An integrator is fitting out a materials lab and needs a small modular robot that walks on a lattice of open cube cells and adds new cells to the layer it stands on. We'd build five a year, each shipped with sixteen plain cells to start the lattice. The grid is fixed at 101.6 mm by what the lab already has. The robot carries one cell at a time, plain or with electronics inside, 65 g at most. It has to be able to stand on any cell of the layer, not just every second one. The cabinet leaves 400 mm clear above the top of the cells, and I want the robot itself under 1.6 kg so the lattice isn't loaded more than it must be.

The integrator will rearrange the robot's modules on site into other shapes. So modules must come apart and go together by hand, with power and data following along, and a worn drive must come out with a screwdriver and no soldering. The lab's supplies and packs are 7.4 V nominal, 8.4 V at most. It'll mostly run from the bench, but give me at least five minutes of walking with no cable. Their planner talks to it over Wi-Fi. The room is dry and never above 30 °C.

We're a small robotics workshop with desktop machines. There'll be no moulds or dies for five robots a year, and one technician puts them together, so keep the number of different modules low.

**Design reasoning**

**1. What the loads come from**

The robot's own weight matters more than the 65 g cell. While one foot is in the air, everything else hangs from the other. Three cases follow:
- the torque at the standing ankle
- the tilt on every joint between modules
- the pull on the cell that the foot holds

I estimate the links as follows: legs 0.21 and 0.275 kg, front foot with its fork 0.415 kg, placing arm 0.105 kg.

**2. Two feet that grip, and a third hand**

A wheeled carriage would need a track across windows about 65 mm wide, and could not hold on while it pushes a cell home. Two gripping feet at the ends of a folding chain need only the cells. Both feet are busy when walking, so a cell carried in a foot would stop the walk. A short arm on the front foot's side therefore has its own gripper.

The chain has five joints: yaw, ankle, hip, ankle, yaw. The three parallel hinges set the step length, lift the foot and keep it level. The yaws set direction and square the foot to the grid.

**3. Leg length, set by headroom and by odd and even cells**

The ankle is 169 mm above the cells: gripper 6.4, foot 101.6, yaw joint 10.4, half an elbow 50.8. With one cube per leg the hip is at most 271 mm up. A cube edge reaches 72 mm beyond it, so the top stays under 343 mm. With two cubes per leg the upright robot would pass 420 mm, over the 400 mm limit.

The legs stand side by side, 101.6 + 10.4 = 112 mm apart, so a foot cannot reach the next cell in its row. The diagonal cell, 144 mm away, is the normal step. Diagonal steps alone keep each foot on cells of one colour, as on a chessboard. The step two along and one across (227 mm) changes colour. It needs a hip angle of 153°, so the hip runs from -20° to 160°.

**4. Links that are also the wiring**

Frames of tube with a loom inside would be rewired at every rearrangement. Instead each foot and each leg is a cube of six circuit boards, and the boards are the structure. A face is 1.6 mm FR4 under a 1.6 mm acetal skin. Its tips are half finger and half recess, so six equal faces interlock. Four spring connectors carry 7.4 V, ground and one serial line.

Eight disc magnets per face hold the modules together. Latches would hold more, but each would have to be worked separately at every rearrangement. I estimate 50 N for a pair of faces, to be tested. Tilting over an edge 35.9 mm from the centre, with 12 N of robot on top, they let go at (50 + 12) × 0.0359 = 2.2 N m. The long step takes 1.9 N m of that, too thin a margin when about 1 kg could drop on a hand in the cabinet. So the joints from gripper to hip also need a catch turned by hand, still to be worked out, which adds a motion per joint at every rearrangement. Open are its shape, its hold and its place, as decks and carriers fill the windows at the yaw joints.

**5. Ankles and hip: torque needed against torque held**

- Diagonal step with a full hand: (0.485 kg × 45 mm + 0.585 kg × 90 mm) × 9.81 = 0.73 N m at the rear ankle.
- Long step with an empty hand: (0.485 × 99 + 0.415 × 198 + 0.105 × 248) × 9.81 = 1.5 N m.

A standard 68 g servo stalls at 3.4 N m on 7.4 V and holds about 1.1 N m for long. The diagonal step is within that, even when the arm points away from the standing foot and adds 0.17 kg × 0.1 m × 9.81 = 0.17 N m. The long step is not, so it may exceed that for 2 s at most, with 4 s of rest on both feet: even 1.6 N m then averages 0.9 N m rms. One servo type drives all six large joints. The arm needs at most 0.17 kg × 86 mm × 9.81 = 0.14 N m, so its servo is oversized; I accept that for one spare part.

**6. Elbow and yaw joint**

The elbow is one pitch long with its hinge half way. A printed fork carries the servo's horn on one cheek and a 15 × 21 × 4 ball bearing on the other, so the servo's shaft is not a cantilever.

A yaw joint of full cube length would add 91 mm of height and break the headroom. Here the servo hangs into the neighbouring cube, and only 10.4 mm is added between faces. A 30 × 37 × 4 bearing takes the tilt. Both rings are bonded: at 2 N m the inner bond sees 2000 / (π × 15² × 4) = 0.7 MPa. At yaw joints and elbows, pegs, shoes and tall screw heads enter the next face and carry the twist, so it does not hang on friction. The joint between a foot and its gripper has no such keys. Gravity does not twist it, but quick yaw moves do, so their speed is to be tested. The arm's joint on the foot's side has no keys either, and there the arm's weight hangs on friction: it needs pegs if a loaded arm slips in the test.

**7. Gripping a cell from above**

Outward jaws would need room that neighbouring cells occupy. A four-armed cam goes down through the cell's window and turns 45° under its struts. It is 68.2 mm across: it passes a cube's gussets by 0.7 mm and then lies 1.7 mm under the struts. It hangs on a lip of the sole, so a 22 g servo only turns it.

Eight tapered fingers per foot take the yaw. With 0.1 mm of play, 14.25 mm from the strut's middle, a foot turns ±0.4°, or 1.6 mm at the longest step. The finger tips catch 4.1 mm. The arm's sole has only two fingers, so it can swing off a cell.

**8. Supply and leads**

A 7.4 V, 800 mAh pack and a bench inlet meet on the main board, which also has the Wi-Fi module and an 8 A fuse. The controller halts at 7 A. Keyed jumpers cross the moving joints, and each servo has its own small interface board.

**9. Making five a year**

- Circuit boards: from a board house.
- Skins: laser-cut acetal, flat.
- Brackets, decks, soles and plain cells: printed PLA. Bearing seats are bored or milled afterwards, because a printed bore is not accurate enough.
- Lock cams: tough printed resin, since their hooks stand across the layers.
- Idler pins: turned acetal.
- Bought: servos and horns, bearings, magnets, connectors, pack, inserts and screws.

**10. Assembly and service**

1. Reflow connectors and sockets on bare boards; screw the controller to its face.
2. Interlock six boards, then solder and epoxy the corners.
3. When cold, bond the skins and fit the magnets. The pack goes in last.
4. Build yaw joints, elbows, arm and grippers as separate modules.
5. Lock both feet's grippers on the lattice, stack feet and yaw joints, lower the joined legs, add the arm, turn the catches home, plug in the jumpers.

Servos are held by screws and pegs, and their leads unplug. Modules pull apart by hand once their catches are turned back and the leads that cross between them are unplugged.

**11. Check against the brief**

- 101.6 mm grid: met as drawn, with pitch and cells both at 101.6 mm. That leaves no gap, so a cell printed oversize pushes its row off the grid or jams on its way in. The cells need a minus tolerance, to be worked out before release.
- Sixteen plain cells, no moulds or dies: met, with fifteen cells in the lattice and one in the arm, 5 × 16 = 80 a year, all printed.
- 65 g cell: met for ankle torque on the diagonal step (0.73 N m, or 0.9 with the arm pointing away, against 1.1). The magnets between modules then see about 1.4 to 1.6 of 2.2 N m, to be tested. The magnets between the lattice's cells must keep the standing cell from tipping, which is also to be tested. A cube with electronics has sharp edges, which dip 0.27 mm below the floor as it swings in. As drawn it strikes the floor, so setting one down is missed: the tips of its acetal skins must be cut back. Skins that end 4.4 mm short of the edges would be 3.8 mm past the arm's hinge and 125 mm below it, and dip only 3.8² / (2 × 125) = 0.06 mm. The robot's own cubes have the same skins, so a cut that suits them too has to be worked out, and setting a cube down then tested.
- Standing on any cell: missed until the catches are worked out. The legs reach every cell, but the long step puts about 1.9 of 2.2 N m on the magnets, too thin a margin without the catches, and to be tested first. The front foot makes it only empty-handed, so it changes colour before picking up.
- 400 mm headroom: met while walking, under 343 mm.
- 1.6 kg: estimated at 1.35 to 1.4 kg without the catches and brakes, to be weighed with them.
- Modules by hand, drives by screwdriver: provided for, with power and data through spring connectors and plugged jumpers; the elbow is the slowest, to be tried.
- Few different modules: met, with five kinds (cube, yaw joint, elbow, gripper, arm); one cube also holds the controller.
- Supply: met. A full pack gives 8.4 V, too much for servos rated at 7.4 V, so both servo types are ones that their maker rates from 6 to 8.4 V. At 8.4 V a large servo stalls at 3.4 × 8.4 / 7.4 = 3.9 N m and 4.8 × 8.4 / 7.4 = 5.4 A, but its interface board backs it off after 0.1 s over 3 A. What it holds for long is limited by the heat of its current, so it stays at 1.1 N m.
- Five minutes without a cable: met. A step draws 5 A at most, so with a fifth of the charge left in the pack it walks for 0.64 Ah / 5 A = 7.7 min.
- Wi-Fi: provided for by the ESP32 module on the main board; its range from inside the cube and the cabinet is to be tested.
- 30 °C: PLA suits the room; its temperature around a working servo is to be tested.

A limit I accept: the robot stays on one level, which is all the brief asks. Two weak spots stay open. It has no brakes, so the legs sag when power is cut, even by the stop button; ankles and hip need brakes, still to be designed. An incoming cell swings about 60 mm beyond its place, so a place whose far side is occupied cannot be filled. The integrator must be asked whether the planner can always build outward; if not, the arm needs a steeper way in.

The model that follows still lacks the catches, the brakes and the shorter skin tips. No robot is released before the catches and brakes are in; the tips hold up only the cubes with electronics that it is to set down.

design.py (build123d, millimetres) builds the pieces and their assembly, and ends with product, the parts list, where each made piece names the folder of its shop programs. Its other words: bodies: what moves as one, the first standing still; joins: how the copies of a body hold; joints: a tree, each at 0 in the pose drawn; cables: drawn only; order: each copy with the way it comes from, and how far; show: about six seconds of the product at work; yearly: how many are made in a year; spec: the ratings, loads, sizes and flows of such a product; drives: what moves each axis; tools: tool points with their payload; balances: it walks, flies, swims or balances. Part 1 of 2:

FILE: design.py
"""Modular voxel assembler: a two-legged inchworm robot on its lattice, carrying one cell."""
import math
from collections import defaultdict
from types import SimpleNamespace

from build123d import *


# ---- Lattice and passive cell ----
PITCH = 101.6
HALF = PITCH / 2
COLUMNS, ROWS = 5, 3
FACE_EDGE, FACE_WINDOW = HALF, 45.8  # |u| + |v| on a strut's outer and inner edge, the same on cells and voxels, so that one gripper takes both
STRUT_OUT, STRUT_IN = FACE_EDGE / math.sqrt(2), FACE_WINDOW / math.sqrt(2)
FACE, CELL_GUSSET = 3.2, 4  # thicknesses of a strut and of a cell's gusset
CELL_GUSSET_R, CELL_TIP = 37, 14  # a gusset's inner edge; width of its tip
CELL_CHAMFER, CELL_ROUND = 1.2, 5  # lead a cell past its neighbours and over the floor as it swings in
CUBE, CUBE_POCKET, CUBE_R, CUBE_GAP = 3.175, 3.45, 43.5, 7  # 1/8 inch cube magnets
TAPE, TAPE_SEAT = (9, CELL_TIP, 0.13), 0.15  # keeps the soles' live contacts off the magnets of a cell's top face

# ---- Active face: a board under a white overlay; z = 0 is the mating surface ----
BOARD = 1.6
OVERLAY = FACE - BOARD
GUSSET_EDGE, FLARE = 52.8, (14, 9)  # the outline swells round the magnets, between these values of |v|
BOARD_GUSSET_R, OVERLAY_GUSSET_R, WINDOW_FILLET = 34.8, 35.3, 8
FINGER_PLAY, FINGER_RELIEF = 0.1, 0.5
MAGNET_D, MAGNET_H, MAGNET_R, MAGNET_GAP = 4.7625, 3.175, 41.3, 12
MAGNET_HOLE, MAGNET_PRESS_HOLE = 4.95, 4.67  # glued in the board, pressed in the acetal
CONTACT_R, CONTACT_L, CONTACT_W, CONTACT_PLAY = 42.2, 5.6, 5, 0.2
CONTACT_ROW, CONTACT_COLUMN = 1.9, 2.4  # pitches of the six pins
SCREW_R, SCREW_HOLE, KEYHOLE, KEYWAY = 36.9, 2.2, 4.2, 2
FACE_SCREW_HEAD = (3.5, 1.3)  # low, as two heads face each other in the keyholes between a wrist and an elbow
SITE_ACROSS, SITE_ALONG, SITE_PLAY = 34.7, 15, 0.3  # two places for a socket on each strut
M2_INSERT, M3_INSERT, INSERT_DEPTH = 3, 4, 3.5  # heat-set inserts
PILOT, CLEAR = 1.8, 2.4  # holes for 2.2 mm thread-forming screws

# ---- Sockets and plugs: z points out of the socket, and the pins lie along y ----
SOCKET_T, SOCKET_W, SOCKET_H, SOCKET_FLOOR, SOCKET_PITCH = 5.5, 10, 7, 2, 2.5
PINS = (-SOCKET_PITCH, 0, SOCKET_PITCH)  # signal, plus, ground in every socket: the order of a hobby servo's lead
SOCKET_TAB = 4.3  # a solder tab at each end holds the socket down
PLUG_T, PLUG_W, PLUG_TOP, PLUG_SIDE_EXIT, LATCH_Z = 4, 8.4, 10.5, 1.5, 3.5
BUS_KEY, SERVO_KEY = 0, 2.5  # y of the key, so that neither plug enters the other's socket
INLET_T, INLET_W, INLET_H, INLET_WALL, INLET_FLOOR, INLET_TOP = 5.2, 10.2, 8, 0.6, 2, 15  # XT30, for pack and bench lead
INLET_PINS, INLET_PIN_D, INLET_GRIP, INLET_DRILL = (-2.5, 2.5), 2, 0.04, 1.8  # plus, then ground

# ---- Large servo, standard size; z = 0 is its bottom, z is the output's axis ----
SERVO_NEAR, SERVO_FAR, SERVO_W, SERVO_TOP = 10, 30, 20, 35.5
SERVO_SLOPE = (9, 4.5)  # the gear cover falls toward the far end
LUG_Z, LUG_T, LUG_OUT, LUG_W, LUG_HOLE = 27, 2.5, 7, 17, 3.2
FAR_LUG, NEAR_LUG = ([(x, y) for y in (-5, 5)] for x in (-34, 14))  # standard servo, 48 x 10
LUG_HOLES = FAR_LUG + NEAR_LUG
COLLAR_D, COLLAR_TOP, SPLINE_D, SPLINE_TEETH, SPLINE_TOP = 13, 38, 5.9, 25, 42
FIN_FROM, FIN_PITCH, FINS, SERVO_SEAM, LEAD_Z = 5.5, 2.4, 6, 21, 3
HORN_Z, HORN_T, HORN_HUB, HORN_REACH, HORN_SCREW_R, HORN_INNER_R = 43.5, 2, 9, 18.5, 11.5, 7
HUB_HOLE, POCKET_PLAY = 9.4, 0.2

# ---- Small servo ----
MINI_NEAR, MINI_FAR, MINI_W, MINI_TOP = 7, 22, 13, 27
MINI_LUG_Z, MINI_LUG_T, MINI_LUG_OUT, MINI_HOLES = 19.5, 2, 5.5, (-25, 10)
MINI_COLLAR_D, MINI_COLLAR_TOP, MINI_SPLINE_D, MINI_SPLINE_TOP = 9, 30, 4.8, 33
MINI_HORN_Z, MINI_HORN_T, MINI_HORN_W, MINI_HUB, MINI_REACH, MINI_SCREW_R = 34, 2, 5, 7.5, 12, 9

# ---- Elbow: one pitch from face to face, with the hinge half way ----
FOOT_IN, FOOT_OUT, FOOT_H, DIAGONAL = 32.5, 40.3, 4.5, 47.2
CHEEK_IN, CHEEK_OUT, CHEEK_R, FORK_BLEND = 22.2, 26.8, 14.5, 1.5
FORK_FRONT = [(FOOT_OUT, FACE), (FOOT_OUT, 16.5), (CHEEK_OUT, 31), (CHEEK_OUT, 70)]
FORK_FRONT_IN = [(FOOT_IN, 0), (FOOT_IN, FACE + FOOT_H), (36.5, 10), (36.5, 15), (CHEEK_IN, 29), (CHEEK_IN, 75)]
FORK_SIDE = [(FOOT_OUT, FACE), (FOOT_OUT, 9.5), (20, 30), (CHEEK_R, HALF)]
FORK_SIDE_IN = [(FOOT_IN, 0), (FOOT_IN, FACE + FOOT_H + 2), (17, 26), (17, 75)]
SADDLE = [(CHEEK_IN, 75), (CHEEK_IN, 32), (14, 30), (0, 19)]
FORK_ARCH, FORK_EYE = (20, 22), (4, 8, 20)  # half width and height; half sizes and height of the side legs' eye
BLOCK_X, BLOCK_Y, BLOCK_Z = 21.1, 13.2, 37
# Sections of the bracket's skin: height, half sizes along the hinge, across it and over the diagonal, corner radius
BRACKET_OUTSIDE = [(8.5, FOOT_OUT, FOOT_OUT, 33.4, 4), (13, 34.6, 36.6, 30.6, 6), (19, 29.5, 30.6, 28, 9), (27, 24.2, 22.5, 25.8, 9), (33, 21.7, 16.5, 24.3, 5),
                   (BLOCK_Z, BLOCK_X, BLOCK_Y, 23.2, 2)]
BRACKET_INSIDE = [(8, FOOT_IN, FOOT_IN, 29.3, 4), (13, 29, 30.5, 26.6, 5), (19, 25, 25.2, 24.3, 7), (27, 19.8, 17.3, 22, 7), (31, 17.3, 13.5, 19.8, 3)]
BRACKET_ARCH, BRACKET_EYE, BRACKET_WINDOW = (19, 14), (8.5, 5, 17), (13, 13, 23)
LUG_WEB, LUG_WEB_Z, LUG_PILOT = 7.5, 12.5, 2.3
ELBOW_SERVO_X = HORN_Z - CHEEK_OUT  # the servo's bottom
ELBOW_BOARD_Z = 48
IDLER = (15, 21, 4)  # ball bearing 6702
IDLER_LIP, IDLER_GAP, IDLER_SPIGOT, IDLER_BOSS = 1, 0.7, 0.6, 26
PIN_D, PIN_CAP, PIN_CAP_T, PIN_SHOULDER, PIN_RELIEF, PIN_BORE, PIN_CBORE, PIN_FLOOR = 14.98, 22, 1.4, 17, 0.3, 3.2, 6.2, 3
PIN_L = IDLER[2] + IDLER_LIP + IDLER_GAP + IDLER_SPIGOT
PRESS, LEAD_IN = 0.08, 0.4  # the idler's outer ring is pressed in, and shut in between its lip and the pin's cap

# ---- Wrist: z = 0 is the base's mating surface ----
WRIST, DECK_TOP, DECK_PLAY = 10.4, 4.4, 0.2
DECK_RELIEF, DECK_RELIEF_R = 0.6, (32, 33.3)  # the deck's rim falls away under the carrier's feet, which dip as the wrist tilts
WRIST_SERVO_Z = 0.1 - LUG_Z  # the servo's bottom
LUG_PAD_W, LUG_PEG = 19.6, 3
# Ball bearing 6706. Both rings are bonded over their whole width against a shoulder: 2 N m of tilt shears the bond by 0.7 MPa
SLEW, SLEW_Z, BOND = (30, 37, 4), 10, 0.06
PEDESTAL_D, PEDESTAL_TOP, SLEW_SHOULDER = 37, 8.4, 32
KEY_H, KEY_PLAY, KEY_HEAD = 1.4, 0.1, 3.8  # the deck's pegs, the carrier's shoes and the bracket's screw heads reach into the next face and take the torque
CARRIER_TOP = WRIST_SERVO_Z + HORN_Z
CARRIER_FOOT, CARRIER_R, CARRIER_ARM, CARRIER_HUB, CARRIER_SHOE = 2.4, 40.3, 14, 21.5, (30, 15.5)
CARRIER_SCREW_R = 15.8
WRIST_BOARD = Pos(-1, 21.5) * Rot(0, 0, -90) * Rot(180, 0, 0)  # the interface board, under the deck

# ---- Gripper: z = 0 is the sole ----
GRIP, SOLE_TOP = 2 * FACE, 4.6
MINI_BACK = SOLE_TOP + MINI_LUG_Z + MINI_LUG_T  # the servo stands on its head
MINI_BOARD_X = -6  # its interface board lies on its back
GRIP_PLAY = 0.1  # of fingers and pilot on a strut; the fingers are glued in on a gauge
GUIDE_AT, GUIDE_IN, GUIDE_T, GUIDE_W, GUIDE_L = 10.5, STRUT_OUT + GRIP_PLAY, 3.6, 7.5, 11
GUIDE_LEAD, GUIDE_TIP = 4, 1.4  # how far a finger's tip leans out, and how thick it is
GUIDE_TAB, GUIDE_TAB_W, GUIDE_NECK, GUIDE_PLAY = 3.4, 7, 4.5, 0.2  # dovetail
# The open cam passes a voxel's gussets with 0.7 to spare; locked, it lies 1.7 under the struts
CAM_R, CAM_ARM, CAM_TIP_T, CAM_CROWN, CAM_HUB, CAM_PLAY, CAM_TAPER, LOCK_TURN = 34.1, 13, 3.2, 12, 12, 0.15, 1.2, 45
RIM_H, RIM_TAPER, RIM_BORE, LIP_BORE, LIP_T = 3, 1.1, 56, 52, 1.3  # the sole's pilot, and the lip inside it
HOOK_W, HOOK_T, HOOK_PLAY, HOOK_GAP, HORN_FLOAT = 9, 2.4, 0.3, 0.1, 0.4  # the cam hangs on that lip, and the servo only turns it
HOOK_ENTRY = LOCK_TURN / 2  # gaps in the lip, outside the lock's travel

# ---- Arm: the origin is on its hinge ----
ARM_HINGE = (-59, 23.4)  # from the middle of the foot's sole
ARM_BACK = -HALF - FACE - ARM_HINGE[0]  # x of the fixed face's board
ARM_UP = GRIP + HALF - ARM_HINGE[1]  # z of the fixed face's middle
ARM_FLOOR = GRIP + FACE - ARM_HINGE[1]  # z of the moving face's board
ARM_OUT = -PITCH - ARM_HINGE[0]  # x of the moving face's middle
ARM_SERVO_Y, ARM_SERVO_TURN = -83, 45
RING_EDGE, RING_TIP, RING_WINDOW, BASE_T, FRAME_T = 44.8, 41, 37.5, 4.5, 6.3
MOUNT_T, MOUNT_BAR, ARM_LUG_Y, ARM_LUG_T, ARM_LUG_R, ARM_BOARD_Z = 5, 19, 37.7, 3.6, 10, 13
ARM_BAR_TOP, ARM_CHEEK, ARM_DOUBLER, ARM_GUSSET, MOUNT_CORNER = -4, 4.6, 1.4, 17.5, 7
ARM_RIB_Z = HORN_REACH + 1  # the horn's tips pass under the base's rib
ARM_TIP = 47  # the fixed face ends here below its middle, so that the moving face swings home clear of it

# ---- Boards, battery and holder ----
NODE, NODE_HOLES = 22, [(-8, 7.5), (8, 7.5)]  # servo interface board
NODE_FEED, NODE_SERVO = (Pos(x, -3.5, BOARD + SOCKET_T / 2) * Rot(90, 0, 0) * Rot(0, 0, -90) for x in (-5.4, 5.4))  # its sockets lie on their sides
MAIN_W, MAIN_H, MAIN_UP, MAIN_DEPTH = 56, 44, 3, 11.2
MAIN_HOLES = [(side * x, y) for side in (-1, 1) for x, y in ((24.5, -18.5), (22, 18.5))]
MAIN_PACK, MAIN_BENCH, MAIN_BUS = (Pos(x, -17.5) * Rot(180, 0, 0) * Rot(0, 0, turn) for x, turn in ((-15.5, 90), (4.3, -90), (15.5, 90)))  # on its back
RADIO, RADIO_AT, LAMP_AT = (18, 25.5, 3.1), (0, 4.5), (19, 13)
HOLDER_GAP, HOLDER_T, HOLDER_POST, HOLDER_RIM, HOLDER_SKIN = 4.2, 2, 10, 6, 0.8
HOLDER_ARM, HOLDER_ARM_T, HOLDER_BOSS = 6, 4, 5.4
BATTERY, BATTERY_UP, STRAP_W, STRAP_T = (56, 30, 15), 6, 12, 1.2
CAPACITOR_D, CAPACITOR_L, CAPACITOR_LEAD, CAPACITOR_TILT, CAPACITOR_TURN = 10, 25, 10, 15, 45

HIP_OFFSET = PITCH + WRIST
STRIDE = math.sqrt(2 * PITCH**2 - HIP_OFFSET**2)
YAW = 45 - math.degrees(math.atan2(STRIDE, HIP_OFFSET))
LEAN = math.degrees(math.asin(STRIDE / 2 / PITCH))
ARM_LIFT = 75

UP = (Align.CENTER, Align.CENTER, Align.MIN)
DOWN = (Align.CENTER, Align.CENTER, Align.MAX)
CORNERS = (0, 90, 180, 270)


def turned(points, angle):
    c, s = math.cos(math.radians(angle)), math.sin(math.radians(angle))
    return [(u * c - v * s, u * s + v * c) for u, v in points]


def all_round(points):
    """The points of one corner, at all four."""
    return [p for angle in CORNERS for p in turned(points, angle)]


def both_sides(points):
    """A half profile with its mirror image."""
    return [*points, *[(-u, z) for u, z in reversed(points) if u]]


def octagon(diagonal, flat):
    """A square on its corner, with the corners cut off."""
    return all_round([(flat, flat - diagonal), (flat, diagonal - flat)])


def fingered(tip):
    """A face's outline: each tip is half finger and half recess, so that six equal faces interlock."""
    recess = tip - BOARD - FINGER_PLAY
    flare = [(FACE_EDGE - FLARE[0], FLARE[0]), (GUSSET_EDGE - FLARE[1], FLARE[1])]
    return all_round([*[(u, -v) for u, v in flare], (recess, recess - GUSSET_EDGE), (recess, FINGER_PLAY), (tip, FINGER_PLAY), (tip, GUSSET_EDGE - tip), *reversed(flare)])


def rounded(points, radius, between=(-1000, 1000)):
    """A polygon whose corners between two heights are rounded."""
    with BuildSketch() as sketch:
        Polygon(*points, align=None)
        fillet([v for v in sketch.vertices() if between[0] < v.Y < between[1]], radius)
    return sketch.sketch


def window(inset=0, gusset=BOARD_GUSSET_R):
    """The window of an active face, or what fits into it."""
    return rounded(octagon(FACE_WINDOW - inset * math.sqrt(2), gusset - inset), WINDOW_FILLET - inset)


MAGNETS = all_round([(MAGNET_R, -MAGNET_GAP / 2), (MAGNET_R, MAGNET_GAP / 2)])
CUBES = all_round([(CUBE_R, -CUBE_GAP / 2), (CUBE_R, CUBE_GAP / 2)])
SCREWS = all_round([(SCREW_R, 0)])
SITES = [Rot(0, 0, 45 + angle) * Pos(SITE_ACROSS, side * SITE_ALONG) for angle in CORNERS for side in (-1, 1)]
GUIDES = [Rot(0, 0, 45 + angle) * Pos(GUIDE_IN, side * GUIDE_AT) for angle in CORNERS for side in (-1, 1)]
# The six faces of a cell, each with z pointing inward
SIDES = {name: turn * Pos(0, 0, -HALF) for name, turn in {
    "bottom": Rot(0, 0, 0), "left": Rot(0, 90, 0), "right": Rot(0, -90, 0),
    "back": Rot(90, 0, 0), "front": Rot(-90, 0, 0), "top": Rot(180, 0, 0)}.items()}


# ================= Cells and faces =================

def cell_face():
    """One face of a cell, mitred at its four tips."""
    neck, flank = FACE_EDGE - CELL_TIP / 2, FACE_WINDOW - CELL_GUSSET_R
    tip = [(neck, CELL_TIP / 2), (HALF + CELL_GUSSET, CELL_TIP / 2)]
    with BuildPart() as side:
        with BuildSketch():
            Polygon(*all_round([*[(u, -v) for u, v in tip], *reversed(tip)]), align=None)
        extrude(amount=FACE)
        chamfer(side.edges().group_by(Axis.Z)[0], CELL_CHAMFER)
        with BuildSketch():
            Polygon(*octagon(FACE_WINDOW, CELL_GUSSET_R), align=None)
        extrude(amount=FACE, mode=Mode.SUBTRACT)
        with BuildSketch(Plane.XY.offset(FACE)):
            with PolarLocations(0, 4):
                half = [(CELL_GUSSET_R, flank), (FACE_EDGE - flank, flank), *tip]
                Polygon(*[(u, -v) for u, v in half], *reversed(half), align=None)
        extrude(amount=CELL_GUSSET - FACE)
        for plane in (Plane.XZ, Plane.YZ):
            with BuildSketch(plane):
                Polygon((-HALF, 0), (HALF, 0), (0, HALF), align=None)
            extrude(amount=PITCH, both=True, mode=Mode.INTERSECT)
    return side.part


def make_lattice_cell():
    one = cell_face()
    with BuildPart() as room:
        Box(PITCH, PITCH, PITCH)
        fillet(room.edges(), CELL_ROUND)
    with BuildPart() as cell:
        add([side * one for side in SIDES.values()])
        add(room.part, mode=Mode.INTERSECT)
        with BuildSketch(Plane(SIDES["top"])):
            with PolarLocations(CELL_GUSSET_R + TAPE[0], 4):
                Rectangle(2 * TAPE[0], 2 * TAPE[1])
        extrude(amount=TAPE_SEAT, mode=Mode.SUBTRACT)
        with BuildSketch(*[Plane(side * Pos(0, 0, TAPE_SEAT * (name == "top"))) for name, side in SIDES.items()]):
            with Locations(*CUBES):
                Rectangle(CUBE_POCKET, CUBE_POCKET)
        extrude(amount=CUBE, mode=Mode.SUBTRACT)
    return cell.part


def magnet_and_contact_holes(magnet_hole):
    with BuildSketch() as holes:
        with Locations(*MAGNETS):
            Circle(magnet_hole / 2)
        with PolarLocations(CONTACT_R, 4):
            Rectangle(CONTACT_L + 2 * CONTACT_PLAY, CONTACT_W + 2 * CONTACT_PLAY)
    return holes.sketch


def make_face_overlay():
    opening, holes = window(gusset=OVERLAY_GUSSET_R), magnet_and_contact_holes(MAGNET_PRESS_HOLE)
    with BuildPart() as overlay:
        with BuildSketch():
            Polygon(*fingered(HALF), align=None)
            add([opening, holes], mode=Mode.SUBTRACT)
            with PolarLocations(SCREW_R, 4):  # keyholes for the screw heads
                Circle(KEYHOLE / 2, mode=Mode.SUBTRACT)
                Rectangle(KEYHOLE, KEYHOLE, align=(Align.MAX, Align.CENTER), mode=Mode.SUBTRACT)
                Rectangle(2 * KEYHOLE, KEYWAY, mode=Mode.SUBTRACT)
        extrude(amount=OVERLAY)
    return overlay.part


def board_outline():
    tip, opening = HALF - OVERLAY, window()
    with BuildSketch() as outline:
        Polygon(*fingered(tip), align=None)
        with Locations(*all_round([(tip - BOARD - FINGER_PLAY + FINGER_RELIEF, FINGER_PLAY)])):
            Circle(FINGER_RELIEF, mode=Mode.SUBTRACT)  # router relief, in the finger so that the lands reach the corner
        add(opening, mode=Mode.SUBTRACT)
        with Locations(*MAGNETS):
            Circle(MAGNET_HOLE / 2, mode=Mode.SUBTRACT)
    return outline.sketch


def make_face_board():
    outline = board_outline()
    with BuildPart() as board:
        extrude(outline, amount=BOARD)
        with Locations(*SCREWS):
            Hole(SCREW_HOLE / 2)
    return board.part


def make_wrist_board():
    outline = board_outline()
    with BuildPart() as board:
        extrude(outline, amount=BOARD)
        with BuildSketch():  # room for the servo's far lug
            with Locations((-SERVO_FAR, 0)):
                RectangleRounded(2 * (LUG_OUT + 3 * DECK_PLAY), LUG_PAD_W + 2 * DECK_PLAY, 1.7)
        extrude(amount=BOARD, mode=Mode.SUBTRACT)
    return board.part


# ================= Elbow =================

def arches(size):
    """The openings between a bracket's four feet."""
    with BuildPart() as tunnel:
        for angle in (45, 135):
            with BuildSketch(Plane.XZ.rotated((0, 0, angle))):
                with Locations((0, FACE)):
                    Ellipse(*size)
            extrude(amount=HALF, both=True)
    return tunnel.part


def hipped(front, side):
    """What lies within a front and a side profile."""
    with BuildPart() as solid:
        extrude(Plane.XZ * front, amount=HALF, both=True)
        extrude(Plane.YZ * side, amount=HALF, both=True, mode=Mode.INTERSECT)
    return solid.part


def flowing(sections, foot, top=None):
    """A loft through rounded eight-sided sections, carried straight on down to its foot and up to its top."""
    def section(z, x, y, diagonal, radius):
        reach = diagonal * math.sqrt(2)
        return Pos(0, 0, z) * rounded(both_sides([(reach - y, -y), (x, x - reach), (x, reach - x), (reach - y, y)]), radius)

    skins = [section(*sizes) for sizes in sections]
    with BuildPart() as solid:
        loft(skins)
        extrude(skins[0], amount=sections[0][0] - foot, dir=(0, 0, -1))
        if top:
            extrude(skins[-1], amount=top - sections[-1][0], dir=(0, 0, 1))
    return solid.part


def bearing_seat(bearing, play=-PRESS):
    """A blind seat with its mouth at z = 0, and a lead-in."""
    r, width = (bearing[1] + play) / 2, bearing[2]
    with BuildPart() as seat:
        with BuildSketch(Plane.XZ):
            Polygon((0, 0), (0, -width), (r, -width), (r, -LEAD_IN), (r + LEAD_IN, 0), align=None)
        revolve(axis=Axis.Z)
    return seat.part


def socket_room():
    """Keeps a bracket's feet clear of the sockets on its face."""
    with BuildPart() as room:
        with Locations(*SITES):
            Box(SOCKET_T + 2 * SITE_PLAY, SOCKET_W + 2 * SITE_PLAY, HALF / 2, align=UP)
    return room.part


def make_elbow_fork():
    with BuildSketch() as side:
        add(rounded(both_sides(FORK_SIDE), 10, (5, 40)))
        with Locations((0, HALF)):
            Circle(CHEEK_R)
    outside = hipped(rounded(both_sides(FORK_FRONT), 6, (5, 40)), side.sketch)
    inside = hipped(rounded(both_sides(FORK_FRONT_IN), 4, (12, 40)), rounded(both_sides(FORK_SIDE_IN), 8, (5, 40)))
    saddle, openings, seat, sockets = rounded(both_sides(SADDLE), 7, (5, 40)), arches(FORK_ARCH), bearing_seat(IDLER), socket_room()
    horn_side, idler_side = Plane.YZ.offset(-CHEEK_OUT), Plane.YZ.offset(CHEEK_OUT)
    with BuildPart() as fork:
        add(outside)
        fillet([e for e in fork.edges() if e.bounding_box().size.Z > 0.1], FORK_BLEND)
        with BuildSketch():
            Polygon(*octagon(DIAGONAL, FOOT_OUT + 1), align=None)
        extrude(amount=PITCH, mode=Mode.INTERSECT)
        add([inside, openings, sockets], mode=Mode.SUBTRACT)
        extrude(Plane.XZ * saddle, amount=HALF, both=True, mode=Mode.SUBTRACT)
        with BuildSketch(Plane.YZ):
            with Locations((0, FORK_EYE[2])):
                Ellipse(*FORK_EYE[:2])
        extrude(amount=HALF, both=True, mode=Mode.SUBTRACT)
        with BuildSketch(idler_side):
            with Locations((0, HALF)):
                Circle(IDLER_BOSS / 2)
        extrude(amount=-IDLER[2] - IDLER_LIP)
        with BuildSketch(idler_side):
            with Locations((0, HALF)):
                Circle(IDLER[1] / 2 - 1)
        extrude(amount=-CHEEK_OUT, mode=Mode.SUBTRACT)
        add(idler_side.location * Pos(0, HALF) * seat, mode=Mode.SUBTRACT)
        with BuildSketch(horn_side):
            with Locations((0, HALF)):
                Circle(HUB_HOLE / 2)
                with PolarLocations(HORN_SCREW_R, 3, 180, 270):
                    Circle(PILOT / 2)
        extrude(amount=CHEEK_OUT, mode=Mode.SUBTRACT)
        with BuildSketch(horn_side.offset(HORN_Z - SPLINE_TOP - POCKET_PLAY)):  # way in for the spline
            with Locations((0, HALF + CHEEK_R)):
                Rectangle(SPLINE_D + 0.6, 2 * CHEEK_R)
        extrude(amount=CHEEK_IN, mode=Mode.SUBTRACT)
        with Locations(*[(x, y, FACE) for x, y in SCREWS]):
            Cylinder(M2_INSERT / 2, INSERT_DEPTH, align=UP, mode=Mode.SUBTRACT)
    return fork.part


def idler_socket():
    """Spigot recess and insert hole for the idler pin, mouth at z = 0."""
    with BuildPart() as hole:
        Cylinder(IDLER[0] / 2 + 0.1, IDLER_SPIGOT, align=DOWN)
        Cylinder(M3_INSERT / 2, 5, align=DOWN)
    return hole.part


def make_elbow_bracket():
    outside, inside = flowing(BRACKET_OUTSIDE, FACE, HALF), flowing(BRACKET_INSIDE, 0)
    openings, socket, sockets = arches(BRACKET_ARCH), idler_socket(), socket_room()
    lug_x, pocket_z = ELBOW_SERVO_X - LUG_Z, HALF - SERVO_FAR - POCKET_PLAY
    pocket_x = ELBOW_SERVO_X + POCKET_PLAY
    with BuildPart() as web:  # the servo's far lug is screwed to it
        with Locations((lug_x + LUG_WEB / 2, 0, LUG_WEB_Z)):
            Box(LUG_WEB, PITCH, pocket_z - LUG_WEB_Z, align=UP)
    with BuildPart() as room:
        add(inside)
        with BuildSketch(Plane.XZ):
            with Locations((0, BRACKET_WINDOW[2])):
                RectangleRounded(*BRACKET_WINDOW[:2], 3)
        extrude(amount=HALF, both=True)
        add(web.part, mode=Mode.SUBTRACT)
    with BuildPart() as bracket:
        add(outside)
        add([room.part, openings, sockets], mode=Mode.SUBTRACT)
        with BuildSketch(Plane.YZ.offset(pocket_x)):
            with Locations((0, HALF)):
                Circle(BLOCK_Y - 2)
        extrude(amount=BLOCK_X - pocket_x)
        with Locations((ELBOW_SERVO_X - SERVO_TOP / 2, 0, pocket_z)):
            Box(SERVO_TOP + 2 * POCKET_PLAY, SERVO_W + 2 * POCKET_PLAY, PITCH, align=UP, mode=Mode.SUBTRACT)
        with BuildSketch(Plane.YZ):
            with Locations((0, HALF)):
                Circle(COLLAR_D / 2 + 0.5)
            with Locations((0, BRACKET_EYE[2])):
                Ellipse(*BRACKET_EYE[:2])
        extrude(amount=-HALF, mode=Mode.SUBTRACT)
        with BuildSketch(Plane.YZ.offset(pocket_x)):
            with Locations((0, BRACKET_EYE[2])):
                Ellipse(*BRACKET_EYE[:2])
        extrude(amount=HALF, mode=Mode.SUBTRACT)
        add(web.part & outside)
        with BuildSketch(Plane.YZ.offset(lug_x)):
            with Locations(*[(y, HALF + x) for x, y in FAR_LUG]):
                Circle(LUG_PILOT / 2)
        extrude(amount=LUG_WEB, mode=Mode.SUBTRACT)
        add(Pos(BLOCK_X, 0, HALF) * Rot(0, 90, 0) * socket, mode=Mode.SUBTRACT)
        with Locations(*[(x, y, FACE) for x, y in SCREWS]):
            Cylinder(M2_INSERT / 2, INSERT_DEPTH, align=UP, mode=Mode.SUBTRACT)
    return bracket.part


def make_idler_pin():
    """z = 0 is the shoulder that bears on the inner ring; the cap covers the bearing."""
    r, top = PIN_D / 2, PIN_CAP_T
    with BuildPart() as pin:
        with BuildSketch(Plane.XZ):
            Polygon((PIN_BORE / 2, -PIN_L), (r - LEAD_IN, -PIN_L), (r, LEAD_IN - PIN_L), (r, 0), (PIN_SHOULDER / 2, 0),
                    (PIN_SHOULDER / 2, PIN_RELIEF), (PIN_CAP / 2, PIN_RELIEF), (PIN_CAP / 2, top - LEAD_IN), (PIN_CAP / 2 - LEAD_IN, top),
                    (PIN_CBORE / 2, top), (PIN_CBORE / 2, PIN_FLOOR - PIN_L), (PIN_BORE / 2, PIN_FLOOR - PIN_L), align=None)
        revolve(axis=Axis.Z)
    return pin.part


# ================= Wrist =================

def make_wrist_deck():
    holes, plug = magnet_and_contact_holes(MAGNET_HOLE), window(DECK_PLAY)
    middle, length = (SERVO_NEAR - SERVO_FAR) / 2, SERVO_NEAR + SERVO_FAR + 2 * POCKET_PLAY
    lug_top, peg = WRIST_SERVO_Z + LUG_Z + LUG_T, KEYHOLE / 2 - KEY_PLAY
    with BuildPart() as deck:
        with BuildSketch():
            Polygon(*fingered(HALF), align=None)
            add(holes, mode=Mode.SUBTRACT)
        extrude(amount=OVERLAY)
        with BuildSketch():  # rises through the board's window
            add(plug)
            with Locations((-SERVO_FAR, 0)):
                RectangleRounded(2 * (LUG_OUT + 2 * DECK_PLAY), LUG_PAD_W, 1.5)
        extrude(amount=DECK_TOP)
        with BuildSketch(Plane.XZ):
            Polygon((DECK_RELIEF_R[0], DECK_TOP), (DECK_RELIEF_R[1], DECK_TOP - DECK_RELIEF), (HALF, DECK_TOP - DECK_RELIEF), (HALF, DECK_TOP), align=None)
        revolve(axis=Axis.Z, mode=Mode.SUBTRACT)
        Cylinder(PEDESTAL_D / 2, PEDESTAL_TOP, align=UP)
        Cylinder(SLEW_SHOULDER / 2, SLEW_Z, align=UP)
        Cylinder((SLEW[0] - BOND) / 2, SLEW_Z + SLEW[2], align=UP)
        chamfer(deck.edges().sort_by(Axis.Z)[-1], LEAD_IN)
        with PolarLocations(SCREW_R, 3, -90, 270):  # pegs for the keyholes of the next face
            Cylinder(peg, KEY_H, align=DOWN)
        chamfer(deck.edges().group_by(Axis.Z)[0], LEAD_IN)
        with Locations((middle, 0)):
            Box(length, SERVO_W + 2 * POCKET_PLAY, WRIST_SERVO_Z + SERVO_TOP + POCKET_PLAY, align=UP, mode=Mode.SUBTRACT)
            Box(length + 2 * LUG_OUT, LUG_W + 2 * POCKET_PLAY, lug_top, align=UP, mode=Mode.SUBTRACT)
        Hole(COLLAR_D / 2 + POCKET_PLAY)
        with Locations(*[(x, y, lug_top) for x, y in NEAR_LUG]):
            Cylinder(M3_INSERT / 2, INSERT_DEPTH + 1, align=UP, mode=Mode.SUBTRACT)
        with Locations(*FAR_LUG):  # the far lug lies over the next face's gusset, so it is pegged
            Cone(LUG_PEG / 2 - LEAD_IN, LUG_PEG / 2, LEAD_IN, align=UP)
            with Locations((0, 0, LEAD_IN)):
                Cylinder(LUG_PEG / 2, lug_top, align=UP)
        with Locations(*[(WRIST_BOARD * Pos(*hole)).position for hole in NODE_HOLES]):
            Cylinder(M2_INSERT / 2, INSERT_DEPTH, align=UP, mode=Mode.SUBTRACT)
    return deck.part


def make_wrist_carrier():
    foot_top, shoe_top = WRIST - FACE, WRIST + KEY_H
    foot, knee, arm = foot_top - CARRIER_FOOT, BOARD_GUSSET_R, CARRIER_ARM / 2
    seat, shoes, lead_in = bearing_seat(SLEW, BOND), window(KEY_PLAY), window(KEY_PLAY + CARRIER_TOP - shoe_top + LEAD_IN)
    with BuildPart() as room:  # the feet lie under the rotor's board, and the shoes fill its window and that of the next face
        Box(PITCH, PITCH, foot_top, align=UP)
        extrude(shoes, amount=shoe_top - LEAD_IN)
        loft([Pos(0, 0, shoe_top - LEAD_IN) * shoes, Pos(0, 0, CARRIER_TOP) * lead_in])
    with BuildPart() as carrier:
        with BuildSketch(Plane.XZ):
            with BuildLine():
                Polyline((HORN_REACH + 0.5, CARRIER_TOP), (HUB_HOLE / 2, CARRIER_TOP), (HUB_HOLE / 2, SLEW_Z), (CARRIER_HUB, SLEW_Z),
                         (knee - 2, foot), (CARRIER_R, foot), (CARRIER_R, shoe_top), (knee - 2, shoe_top))
                RadiusArc((knee - 2, shoe_top), (HORN_REACH + 0.5, CARRIER_TOP), -24)
            make_face()
        revolve(axis=Axis.Z)
        half = [(HALF, arm), (CARRIER_R - 1, arm), (CARRIER_SHOE[0] + 1, CARRIER_SHOE[1]), CARRIER_SHOE, (CARRIER_SHOE[0], arm)]
        with BuildSketch():  # four arms with hollow flanks
            with BuildLine():
                for angle in CORNERS:
                    Polyline(*turned([*[(u, -v) for u, v in reversed(half)], *half], angle))
                    ThreePointArc(*turned([half[-1]], angle), *turned([(CARRIER_HUB, 0)], angle + 45), *turned([half[-1][::-1]], angle))
            make_face()
        extrude(amount=CARRIER_TOP, mode=Mode.INTERSECT)
        add(room.part, mode=Mode.INTERSECT)
        add(Pos(0, 0, SLEW_Z) * Rot(180, 0, 0) * seat, mode=Mode.SUBTRACT)
        Cylinder(SLEW[1] / 2 - 1, SLEW_Z + SLEW[2] + 0.3, align=UP, mode=Mode.SUBTRACT)  # clear of the inner ring
        with Locations(*SCREWS, *all_round([(CARRIER_SCREW_R, 0)])):
            Hole(M2_INSERT / 2)
    return carrier.part


# ================= Gripper =================

def dovetail(play):
    root, tip = GUIDE_NECK / 2 + play, GUIDE_TAB_W / 2 + play
    half = [(1, root), (play / 2 - 1, root), (play / 2 + 1 - GUIDE_TAB, tip), (-GUIDE_TAB - play, tip)]
    return [*half, *[(x, -y) for x, y in reversed(half)]]


def make_gripper_sole():
    plug, rim, rim_end = window(DECK_PLAY), window(GRIP_PLAY), window(GRIP_PLAY + RIM_TAPER)
    with BuildPart() as pilot:  # centres and squares a cell before the lock turns; its taper lets the arm swing off
        loft([rim, Pos(0, 0, -RIM_H) * rim_end])
        Cylinder(RIM_BORE / 2, RIM_H - LIP_T, align=DOWN, mode=Mode.SUBTRACT)
        with BuildSketch():
            with PolarLocations(0, 2, HOOK_ENTRY, 180):
                Rectangle(PITCH, HOOK_W + 2 * HOOK_PLAY)
            Circle(RIM_BORE / 2, mode=Mode.INTERSECT)
            Circle(LIP_BORE / 2)
        extrude(amount=-RIM_H, mode=Mode.SUBTRACT)
    with BuildPart() as sole:
        with BuildSketch():
            Polygon(*fingered(HALF), align=None)
            with PolarLocations(CONTACT_R, 4):
                Rectangle(CONTACT_L + 2 * CONTACT_PLAY, CONTACT_W + 2 * CONTACT_PLAY, mode=Mode.SUBTRACT)
            with Locations((0, HALF - ARM_OUT)):  # the tip beyond the arm's hinge would dip into a cell just set
                Rectangle(PITCH, PITCH, mode=Mode.SUBTRACT)
        extrude(amount=OVERLAY)
        extrude(plug, amount=SOLE_TOP)
        add(pilot.part)
        with BuildSketch():
            with Locations(*GUIDES):
                Polygon(*dovetail(GUIDE_PLAY), align=None)
            with Locations(((MINI_NEAR - MINI_FAR) / 2, 0)):
                Rectangle(MINI_NEAR + MINI_FAR + 2 * POCKET_PLAY, MINI_W + 2 * POCKET_PLAY)
            with Locations(*[(x, 0) for x in MINI_HOLES]):
                Circle(PILOT / 2)
        extrude(amount=SOLE_TOP, mode=Mode.SUBTRACT)
    return sole.part


def make_guide_finger():
    """x = 0 is the face that bears on the strut; its tip leans away as a lead-in, and its heel bears on the board's edge."""
    with BuildPart() as finger:
        with BuildSketch(Plane.XZ):
            Polygon((0, FACE), (0, -FACE), (GUIDE_LEAD, -GUIDE_L), (GUIDE_LEAD + GUIDE_TIP, -GUIDE_L), (GUIDE_LEAD + GUIDE_TIP, GUIDE_TIP - GUIDE_L),
                    (GUIDE_T, 0), (GUIDE_T, FACE), align=None)
        extrude(amount=GUIDE_W / 2, both=True)
        with BuildSketch():
            Polygon(*dovetail(0), align=None)
        extrude(amount=OVERLAY)
    return finger.part


def make_lock_cam():
    top, horn = -FACE - CAM_PLAY, MINI_BACK - MINI_HORN_Z + HORN_FLOAT
    post, claw, under = LIP_BORE / 2 - HOOK_PLAY, RIM_BORE / 2 - HOOK_PLAY, LIP_T - RIM_H + HOOK_GAP
    root = top - CAM_TIP_T
    with BuildPart() as hooks:
        with BuildSketch(Plane.XZ):
            Polygon((post - HOOK_T, root), (post, root), (post, under), (claw, under), (claw, -HOOK_PLAY), (post - HOOK_T, -HOOK_PLAY), align=None)
        revolve(axis=Axis.Z)
        with BuildSketch():
            Rectangle(PITCH, HOOK_W)
            Rectangle(HOOK_W, PITCH)
        extrude(amount=root, mode=Mode.INTERSECT)
    with BuildPart() as cam:
        with BuildSketch(Plane.XZ):
            with BuildLine():
                Polyline((0, -CAM_CROWN), (0, top), (CAM_HUB, top), (CAM_HUB + 2, -7.4))
                RadiusArc((CAM_HUB + 2, -7.4), (CAM_R - 6, top), -50)
                Polyline((CAM_R - 6, top), (CAM_R, top), (CAM_R - CAM_TAPER, root))
                RadiusArc((CAM_R - CAM_TAPER, root), (CAM_HUB, -CAM_CROWN), 55)
                Line((CAM_HUB, -CAM_CROWN), (0, -CAM_CROWN))
            make_face()
        revolve(axis=Axis.Z)
        with BuildSketch() as cross:
            Rectangle(PITCH, CAM_ARM)
            Rectangle(CAM_ARM, PITCH)
            fillet([v for v in cross.vertices() if math.hypot(v.X, v.Y) < CAM_ARM], 10)
        extrude(amount=-CAM_CROWN, mode=Mode.INTERSECT)
        for angle in CORNERS:  # ramps that lead the arms under the struts
            with BuildSketch(Plane.YZ.rotated((0, 0, angle)).offset(CAM_R - 10)):
                for side in (-1, 1):
                    Polygon((side * 2.5, top), (side * 10.5, top), (side * 10.5, top - 2), align=None)
            extrude(amount=11, mode=Mode.SUBTRACT)
        add(hooks.part)
        with BuildSketch(Plane.XY.offset(horn)):  # the horn floats in this slot, so no pull reaches the servo's shaft
            SlotOverall(2 * (MINI_REACH + POCKET_PLAY), MINI_HORN_W + 2 * POCKET_PLAY)
        extrude(amount=-CAM_CROWN, mode=Mode.SUBTRACT)
        Hole(MINI_HUB / 2 + POCKET_PLAY)
        with Locations((0, 0, MINI_BACK - MINI_COLLAR_TOP - 0.5)):
            Cylinder(MINI_COLLAR_D / 2 + 0.5, 5, align=UP, mode=Mode.SUBTRACT)
    return cam.part


# ================= Arm =================

ARM_SERVO = Pos(0, ARM_SERVO_Y) * Rot(0, ARM_SERVO_TURN, 0) * Rot(-90, 0, 0)


def arm_ring():
    """The frame that lies on a face's board, inside its sockets."""
    opening = rounded(octagon(RING_WINDOW, FOOT_IN - 1), 3)
    with BuildSketch() as ring:
        Polygon(*octagon(RING_EDGE, RING_TIP), align=None)
        add(opening, mode=Mode.SUBTRACT)
    return ring.sketch


def without_tip(layer):
    """A layer of the arm's fixed face: it has no finger at the hinge."""
    with BuildPart() as blunt:
        add(layer)
        split(bisect_by=Plane.YZ.offset(-ARM_TIP), keep=Keep.TOP)
    return blunt.part


def make_arm_board():
    return without_tip(make_face_board())


def make_arm_overlay():
    return without_tip(make_face_overlay())


def make_arm_base():
    ring, socket = arm_ring(), idler_socket()
    seat = Plane.YZ.offset(ARM_BACK).shift_origin((ARM_BACK, 0, ARM_UP))
    mount = Plane(ARM_SERVO).offset(LUG_Z + LUG_T)
    mount_y = ARM_SERVO_Y + LUG_Z + LUG_T
    middle, length = (SERVO_NEAR - SERVO_FAR) / 2, SERVO_NEAR + SERVO_FAR
    with BuildPart() as base:
        with BuildSketch(seat):
            add(ring)
            with Locations((0, ARM_BOARD_Z - ARM_UP)):
                Rectangle(NODE + 2, NODE + 2)  # carries the interface board
        extrude(amount=-BASE_T)
        with BuildSketch(mount) as plate:  # open on one side, to slide onto the servo
            with Locations((middle, (SERVO_W / 2 - MOUNT_BAR) / 2)):
                Rectangle(length + 2 * LUG_OUT + 2, SERVO_W / 2 + MOUNT_BAR)
            chamfer(plate.vertices().group_by(Axis.Y)[0].sort_by(Axis.X)[0], MOUNT_CORNER)
            with Locations((middle, SERVO_W / 2)):
                Rectangle(length + 2 * POCKET_PLAY, 2 * (SERVO_W + POCKET_PLAY), mode=Mode.SUBTRACT)
            with Locations(*LUG_HOLES):
                Circle(M3_INSERT / 2, mode=Mode.SUBTRACT)
        extrude(amount=MOUNT_T)
        with BuildSketch(Plane.YZ.offset(ARM_BACK)):  # rib from the frame to the mount
            Polygon((mount_y, ARM_RIB_Z), (-30, ARM_RIB_Z), (-30, 23), (-RING_TIP, ARM_UP - 5), (-RING_TIP, ARM_UP + 5), (mount_y + MOUNT_T, ARM_UP), (mount_y, 27), align=None)
        extrude(amount=-8)
        with BuildSketch(Plane.XZ.offset(-ARM_LUG_Y)):  # lug for the idler pin
            Circle(ARM_LUG_R)
            Polygon((ARM_BACK, 0), (ARM_BACK, ARM_UP - 4), (ARM_BACK - BASE_T, ARM_UP - 4), (-ARM_LUG_R, 0), align=None)
        extrude(amount=ARM_LUG_T)
        add(Pos(0, ARM_LUG_Y) * Rot(-90, 0, 0) * socket, mode=Mode.SUBTRACT)
        with BuildSketch(seat):
            with Locations(*SCREWS, *[(x, ARM_BOARD_Z - ARM_UP - y) for x, y in NODE_HOLES]):
                Circle(M2_INSERT / 2)
        extrude(amount=-INSERT_DEPTH, mode=Mode.SUBTRACT)
    return base.part


def make_arm_frame():
    ring, seat = arm_ring(), bearing_seat(IDLER)
    floor = Plane.XY.offset(ARM_FLOOR).shift_origin((ARM_OUT, 0, ARM_FLOOR))
    horn_y = ARM_SERVO_Y + HORN_Z
    idler_t = IDLER[2] + IDLER_LIP
    idler_y = ARM_LUG_Y + IDLER_GAP + idler_t
    with BuildSketch() as cheek:
        Circle(-ARM_FLOOR)
        Polygon((ARM_OUT - 3, ARM_FLOOR), (0, ARM_FLOOR), (0, -ARM_FLOOR - 1), (-ARM_GUSSET, 1), (-ARM_GUSSET, ARM_BAR_TOP),
                (ARM_OUT + 8, ARM_BAR_TOP), (ARM_OUT - 3, ARM_FLOOR + FRAME_T), align=None)
    with BuildPart() as frame:
        with BuildSketch(floor):
            add(ring)
            for side in (-1, 1):  # webs out to the cheeks
                Polygon((0, side * RING_TIP), (26, side * 17), (26, side * RING_TIP), align=None)
        extrude(amount=FRAME_T)
        extrude(Plane.XZ.offset(-horn_y) * cheek.sketch, amount=ARM_CHEEK, dir=(0, -1, 0))
        with BuildSketch(Plane.XZ.offset(-horn_y)):  # the driven cheek is thicker outside the servo's collar
            add(cheek.sketch)
            Circle(COLLAR_D / 2 + 2, mode=Mode.SUBTRACT)
        extrude(amount=ARM_CHEEK + ARM_DOUBLER, dir=(0, -1, 0))
        extrude(Plane.XZ.offset(-idler_y) * cheek.sketch, amount=idler_t, dir=(0, -1, 0))
        with BuildSketch(Plane.XZ):
            Circle(HUB_HOLE / 2)
            with PolarLocations(HORN_INNER_R, 4):  # a driver reaches these through the idler's seat
                Circle(PILOT / 2)
        extrude(amount=HALF, mode=Mode.SUBTRACT)
        with BuildSketch(Plane.XZ):
            Circle(IDLER[1] / 2 - 1)
        extrude(amount=-HALF, mode=Mode.SUBTRACT)
        add(Pos(0, idler_y) * Rot(-90, 0, 0) * seat, mode=Mode.SUBTRACT)
        with BuildSketch(floor):
            with Locations(*SCREWS):
                Circle(M2_INSERT / 2)
        extrude(amount=INSERT_DEPTH, mode=Mode.SUBTRACT)
    return frame.part


# ================= Boards and their holder =================

def plain_board(width, height, holes):
    with BuildPart() as board:
        with BuildSketch():
            RectangleRounded(width, height, 1)
            with Locations(*holes):
                Circle(CLEAR / 2, mode=Mode.SUBTRACT)
        extrude(amount=BOARD)
    return board.part


def make_interface_board():
    return plain_board(NODE, NODE, NODE_HOLES)


def make_main_board():
    plain = plain_board(MAIN_W, MAIN_H, MAIN_HOLES)
    with BuildPart() as board:
        add(plain)
        with Locations(*[(inlet * Pos(0, y)).position for inlet in (MAIN_PACK, MAIN_BENCH) for y in INLET_PINS]):
            Hole(INLET_DRILL / 2)
    return board.part

def make_board_holder():
    """In the frame of the face that it is screwed to: z points inward, y down."""
    plate = MAIN_DEPTH + HOLDER_GAP
    back, front = plate + HOLDER_T, MAIN_DEPTH - BOARD
    top, low = -MAIN_UP - MAIN_H / 2 - 2, BATTERY[1] / 2 - BATTERY_UP
    holes = [(x, -y - MAIN_UP) for x, y in MAIN_HOLES]
    with BuildPart() as holder:
        with BuildSketch(Plane.XY.offset(plate)):
            with Locations((0, (top + low) / 2)):
                RectangleRounded(MAIN_W + 2, low - top, 3)
            Rectangle(2 * FOOT_OUT, HOLDER_POST)
            with Locations(*holes):  # for the driver
                Circle(HOLDER_ARM / 2, mode=Mode.SUBTRACT)
        extrude(amount=HOLDER_T)
        with Locations(*[(side * (FOOT_IN + FOOT_OUT) / 2, 0, FACE) for side in (-1, 1)]):
            Box(FOOT_OUT - FOOT_IN, HOLDER_POST, plate - FACE, align=UP)
        with BuildSketch(Plane.XY.offset(FACE)):  # a V from each post to the board's corners
            for x, y in holes:
                apex = math.copysign(BOARD_GUSSET_R, x)
                SlotCenterPoint(((x + apex) / 2, y / 2), (x, y), HOLDER_ARM)
        extrude(amount=HOLDER_ARM_T)
        with Locations(*[(x, y, front) for x, y in holes]):
            Cylinder(HOLDER_BOSS / 2, front - FACE - HOLDER_ARM_T, align=DOWN)
            Cylinder(PILOT / 2, front - FACE - HOLDER_SKIN, align=DOWN, mode=Mode.SUBTRACT)
        with Locations(*[(side * (BATTERY[0] / 2 + POCKET_PLAY + 1), 0, back) for side in (-1, 1)]):
            Box(2, HOLDER_POST, HOLDER_RIM, align=UP)  # the battery lies between these
        with Locations(*[(side * SCREW_R, 0, FACE) for side in (-1, 1)]):
            Cylinder(M2_INSERT / 2, INSERT_DEPTH, align=UP, mode=Mode.SUBTRACT)
    return holder.part


# ================= Bought parts =================

def spline(diameter):
    return [turned([(diameter / 2 - 0.25 * (k % 2), 0)], 180 * k / SPLINE_TEETH)[0] for k in range(2 * SPLINE_TEETH)]


def make_large_servo():
    middle, length, bore = (SERVO_NEAR - SERVO_FAR) / 2, SERVO_NEAR + SERVO_FAR, output_shaft(SPLINE_D, COLLAR_TOP, 0.05)
    with BuildPart() as case:
        with BuildSketch():
            with Locations((middle, 0)):
                RectangleRounded(length, SERVO_W, 1.5)
        extrude(amount=SERVO_TOP)
        with BuildSketch(Plane.XZ):
            Polygon((-SERVO_FAR, SERVO_TOP - SERVO_SLOPE[1]), (SERVO_SLOPE[0] - SERVO_FAR, SERVO_TOP), (-SERVO_FAR, SERVO_TOP), align=None)
        extrude(amount=SERVO_W, both=True, mode=Mode.SUBTRACT)
        with BuildSketch(*[Plane.XY.offset(FIN_FROM + k * FIN_PITCH) for k in range(FINS)]):  # heat sink
            with Locations((middle, 0)):
                Rectangle(length + 2, SERVO_W + 2)
                RectangleRounded(length - 1.6, SERVO_W - 1.6, 1, mode=Mode.SUBTRACT)
        extrude(amount=FIN_PITCH / 2, mode=Mode.SUBTRACT)
        with BuildSketch(Plane.XY.offset(LUG_Z)):
            with Locations((middle, 0)):
                RectangleRounded(length + 2 * LUG_OUT, LUG_W, 2)
            with Locations(*LUG_HOLES):
                Circle(LUG_HOLE / 2, mode=Mode.SUBTRACT)
        extrude(amount=LUG_T)
        Cylinder(COLLAR_D / 2, COLLAR_TOP, align=UP)
        add(bore, mode=Mode.SUBTRACT)
        with BuildSketch():  # the four case screws
            with Locations((middle, 0)), GridLocations(length - 5, SERVO_W - 5, 2, 2):
                Circle(1.9)
                Circle(1.5, mode=Mode.SUBTRACT)
                Rectangle(2, 0.5)
                Rectangle(0.5, 2)
        extrude(amount=1, mode=Mode.SUBTRACT)
        with BuildSketch(Plane.XY.offset(SERVO_SEAM)):  # seam of the gear cover
            with Locations((middle, 0)):
                Rectangle(length + 2, SERVO_W + 2)
                RectangleRounded(length - 0.6, SERVO_W - 0.6, 1.2, mode=Mode.SUBTRACT)
        extrude(amount=0.3, mode=Mode.SUBTRACT)
        with Locations((SERVO_NEAR, 0, LEAD_Z)):
            Box(3, 6, 3)  # grommet of the lead
    return case.part


def output_shaft(diameter, collar, play=0):
    """What lies inside a servo's case: the journal, and under it the output gear."""
    with BuildPart() as shaft:
        with Locations((0, 0, collar)):
            Cylinder(diameter / 2 + play, 4, align=DOWN)
        with Locations((0, 0, collar - 4)):
            Cylinder(diameter / 2 + 1 + play, 1 + 2 * play)
    return shaft.part


def servo_output(diameter, collar, top, screw):
    shaft = output_shaft(diameter, collar)
    with BuildPart() as output:
        add(shaft)
        with BuildSketch(Plane.XY.offset(collar)):
            Polygon(*spline(diameter), align=None)
        extrude(amount=top - collar)
        with Locations((0, 0, top)):
            Hole(screw / 2, 6)
    return output.part


def make_large_servo_output():
    return servo_output(SPLINE_D, COLLAR_TOP, SPLINE_TOP, 3)


def make_cross_horn():
    with BuildPart() as horn:
        with BuildSketch(Plane.XY.offset(HORN_Z)):
            with PolarLocations(0, 4):
                Polygon((0, -5), (HORN_REACH - 2.7, -2.7), (HORN_REACH - 2.7, 2.7), (0, 5), align=None)
            with PolarLocations(HORN_REACH - 2.7, 4):
                Circle(2.7)
            for radius in (HORN_INNER_R, HORN_SCREW_R, CARRIER_SCREW_R):
                with PolarLocations(radius, 4):
                    Circle(CLEAR / 2, mode=Mode.SUBTRACT)
        extrude(amount=HORN_T)
        with Locations((0, 0, COLLAR_TOP + 0.3)):
            Cylinder(HORN_HUB / 2, HORN_Z - COLLAR_TOP, align=UP)
        with BuildSketch():
            Polygon(*spline(SPLINE_D), align=None)
        extrude(amount=SPLINE_TOP, mode=Mode.SUBTRACT)
        Hole(1.6)
    return horn.part


def make_small_servo():
    middle, length, bore = (MINI_NEAR - MINI_FAR) / 2, MINI_NEAR + MINI_FAR, output_shaft(MINI_SPLINE_D, MINI_COLLAR_TOP, 0.05)
    with BuildPart() as case:
        with BuildSketch():
            with Locations((middle, 0)):
                RectangleRounded(length, MINI_W, 1)
        extrude(amount=MINI_TOP)
        with BuildSketch(Plane.XY.offset(MINI_LUG_Z)):
            with Locations((middle, 0)):
                RectangleRounded(length + 2 * MINI_LUG_OUT, MINI_W - 1, 2)
            with Locations(*[(x, 0) for x in MINI_HOLES]):
                Circle(CLEAR / 2, mode=Mode.SUBTRACT)
        extrude(amount=MINI_LUG_T)
        Cylinder(MINI_COLLAR_D / 2, MINI_COLLAR_TOP, align=UP)
        add(bore, mode=Mode.SUBTRACT)
    return case.part


def make_small_servo_output():
    return servo_output(MINI_SPLINE_D, MINI_COLLAR_TOP, MINI_SPLINE_TOP, 2)


def make_straight_horn():
    with BuildPart() as horn:
        with BuildSketch(Plane.XY.offset(MINI_HORN_Z)):
            SlotOverall(2 * MINI_REACH, MINI_HORN_W)
            with PolarLocations(MINI_SCREW_R, 2):
                Circle(CLEAR / 2, mode=Mode.SUBTRACT)
        extrude(amount=MINI_HORN_T)
        with Locations((0, 0, MINI_HORN_Z + MINI_HORN_T)):
            Cylinder(MINI_HUB / 2, MINI_HORN_Z + MINI_HORN_T - MINI_COLLAR_TOP - 0.3, align=DOWN)
        with BuildSketch():
            Polygon(*spline(MINI_SPLINE_D), align=None)
        extrude(amount=MINI_SPLINE_TOP, mode=Mode.SUBTRACT)
        with Locations((0, 0, MINI_SPLINE_TOP)):
            Hole(SCREW_HOLE / 2)
    return horn.part


def sleeve(bore, outside, length, align=UP):
    with BuildPart() as part:
        Cylinder(outside / 2, length, align=align)
        Hole(bore / 2)
    return part.part


def inner_ring(bearing):
    return sleeve(bearing[0], bearing[0] + 2, bearing[2])


def outer_ring(bearing):
    bore, outside, width = bearing
    with BuildPart() as ring:
        Cylinder(outside / 2, width, align=UP)
        Hole(outside / 2 - 1)
        with Locations((0, 0, width / 2)):
            Cylinder(outside / 2, width - 0.6)  # balls and seals
        Hole(bore / 2 + 1.05)
    return ring.part


def screw(d, length, head, height, point=0):
    """Pan head with a cross recess; a thread-forming screw has a point."""
    tip = point or 0.12 * d
    with BuildPart() as part:
        with BuildSketch(Plane.XZ):
            Polygon((0, -length), (0.1 * d if point else d / 2 - tip, -length), (d / 2, tip - length), (d / 2, 0), (head / 2, 0),
                    (head / 2, 0.5 * height), (0.3 * head, height), (0, height), align=None)
        revolve(axis=Axis.Z)
        with BuildSketch(Plane.XY.offset(height)):
            Rectangle(0.5 * head, 0.13 * head)
            Rectangle(0.13 * head, 0.5 * head)
        extrude(amount=-0.6 * height, mode=Mode.SUBTRACT)
    return part.part


def make_key_screw():
    """Its tall head reaches into the keyhole of the next face, and takes the twist of a leaning leg."""
    with BuildPart() as part:
        Cylinder(KEY_HEAD / 2, OVERLAY + KEY_H, align=UP)
        Cylinder(1, 4, align=DOWN)
        chamfer([part.edges().sort_by(Axis.Z)[k] for k in (0, -1)], 0.25)
        with Locations((0, 0, OVERLAY + KEY_H)):
            Box(KEY_HEAD, 0.5, 0.7, align=DOWN, mode=Mode.SUBTRACT)
    return part.part


def make_face_magnet():
    with BuildPart() as magnet:
        Cylinder(MAGNET_D / 2, MAGNET_H, align=UP)
    return magnet.part


def make_cell_magnet():
    with BuildPart() as magnet:
        Box(CUBE, CUBE, CUBE, align=UP)
    return magnet.part


def make_tape():
    with BuildPart() as tape:
        Box(*TAPE, align=DOWN)
    return tape.part


def make_spring_connector():
    with BuildPart() as connector:
        Box(CONTACT_L, CONTACT_W, OVERLAY, align=UP)
        with GridLocations(CONTACT_ROW, 0, 2, 1):
            Box(0.7, CONTACT_W, 0.6, align=UP, mode=Mode.SUBTRACT)  # six spring pins
        Box(CONTACT_L, 0.6, 0.6, align=UP, mode=Mode.SUBTRACT)
    return connector.part


def keyed_socket(key):
    with BuildPart() as socket:
        Box(SOCKET_T, SOCKET_W, SOCKET_H, align=UP)
        with Locations((0, 0, SOCKET_FLOOR)):
            Box(PLUG_T + 0.1, PLUG_W + 0.1, SOCKET_H, align=UP, mode=Mode.SUBTRACT)
        with Locations((SOCKET_T / 2, key, SOCKET_FLOOR)):
            Box(2, 2.1, SOCKET_H, align=UP, mode=Mode.SUBTRACT)  # key
        with Locations((-SOCKET_T / 2, 0, LATCH_Z)):
            Box(2, 3.2, 1.7, align=UP, mode=Mode.SUBTRACT)  # window for the detent
    return socket.part


def keyed_plug(key):
    with BuildPart() as plug:
        with Locations((0, 0, SOCKET_FLOOR)):
            Box(PLUG_T, PLUG_W, PLUG_TOP - SOCKET_FLOOR, align=UP)
            with Locations((SOCKET_T / 2 - 0.5, key)):
                Box(1, 2, SOCKET_H, align=UP)  # key
        with Locations((0, 0, PLUG_TOP)):
            Box(SOCKET_T, SOCKET_W, PLUG_TOP - SOCKET_H, align=DOWN)  # the cap grips the wires
        with BuildSketch(Plane.XZ):  # detent, ramped both ways: the plug pulls out by hand, or when its lead snags
            Polygon((-PLUG_T / 2, LATCH_Z), (-PLUG_T / 2, LATCH_Z + 1.6), (-PLUG_T / 2 - 0.45, LATCH_Z + 1.1), align=None)
        extrude(amount=1.5, both=True)
    return plug.part


def inlet_outline(inset):
    """XT30: square at the plus pin, bevelled at the other."""
    with BuildSketch() as outline:
        Rectangle(INLET_T - 2 * inset, INLET_W - 2 * inset)
        chamfer(outline.vertices().group_by(Axis.Y)[-1], 1.4 - inset / 2)
    return outline.sketch


def make_power_socket():
    outside, inside = inlet_outline(0), inlet_outline(INLET_WALL)
    with BuildPart() as socket:
        extrude(outside, amount=INLET_H)
        extrude(Pos(0, 0, INLET_FLOOR) * inside, amount=INLET_H, mode=Mode.SUBTRACT)
        with Locations(*[(0, y) for y in INLET_PINS]):
            Cylinder((INLET_PIN_D + INLET_GRIP) / 2, INLET_H - 1, align=UP)  # split pins
    return socket.part


def make_power_plug():
    outside, nose = inlet_outline(0), inlet_outline(INLET_WALL + 0.05)
    with BuildPart() as plug:
        extrude(Pos(0, 0, INLET_H) * outside, amount=INLET_TOP - INLET_H)
        extrude(Pos(0, 0, INLET_FLOOR) * nose, amount=INLET_H - INLET_FLOOR)
        with Locations(*[(0, y) for y in INLET_PINS]):
            Cylinder(INLET_PIN_D / 2, INLET_H, align=UP, mode=Mode.SUBTRACT)
    return plug.part


def make_radio_module():
    with BuildPart() as module:
        Box(*RADIO[:2], 0.8, align=UP)
        with Locations((0, -3, 0)):
            Box(RADIO[0] - 2, RADIO[1] - 8, RADIO[2], align=UP)  # shield
    return module.part


def make_battery():
    with BuildPart() as pack:
        Box(*BATTERY, align=UP)
        fillet(pack.edges().filter_by(Axis.X), 2)
    return pack.part


def make_battery_strap():
    """Round the battery and the holder's plate; z = 0 is the battery's underside."""
    top, low = -MAIN_UP - MAIN_H / 2 - 2, BATTERY[1] / 2 - BATTERY_UP
    loop = [(top, -HOLDER_T), (low, -HOLDER_T), (low, BATTERY[2]), (-BATTERY_UP - BATTERY[1] / 2, BATTERY[2]), (top, 0)]
    with BuildPart() as strap:
        with BuildSketch(Plane.YZ):
            inside = Polygon(*loop, align=None)
            offset(amount=STRAP_T)
            add(inside, mode=Mode.SUBTRACT)
        extrude(amount=STRAP_W / 2, both=True)
    return strap.part
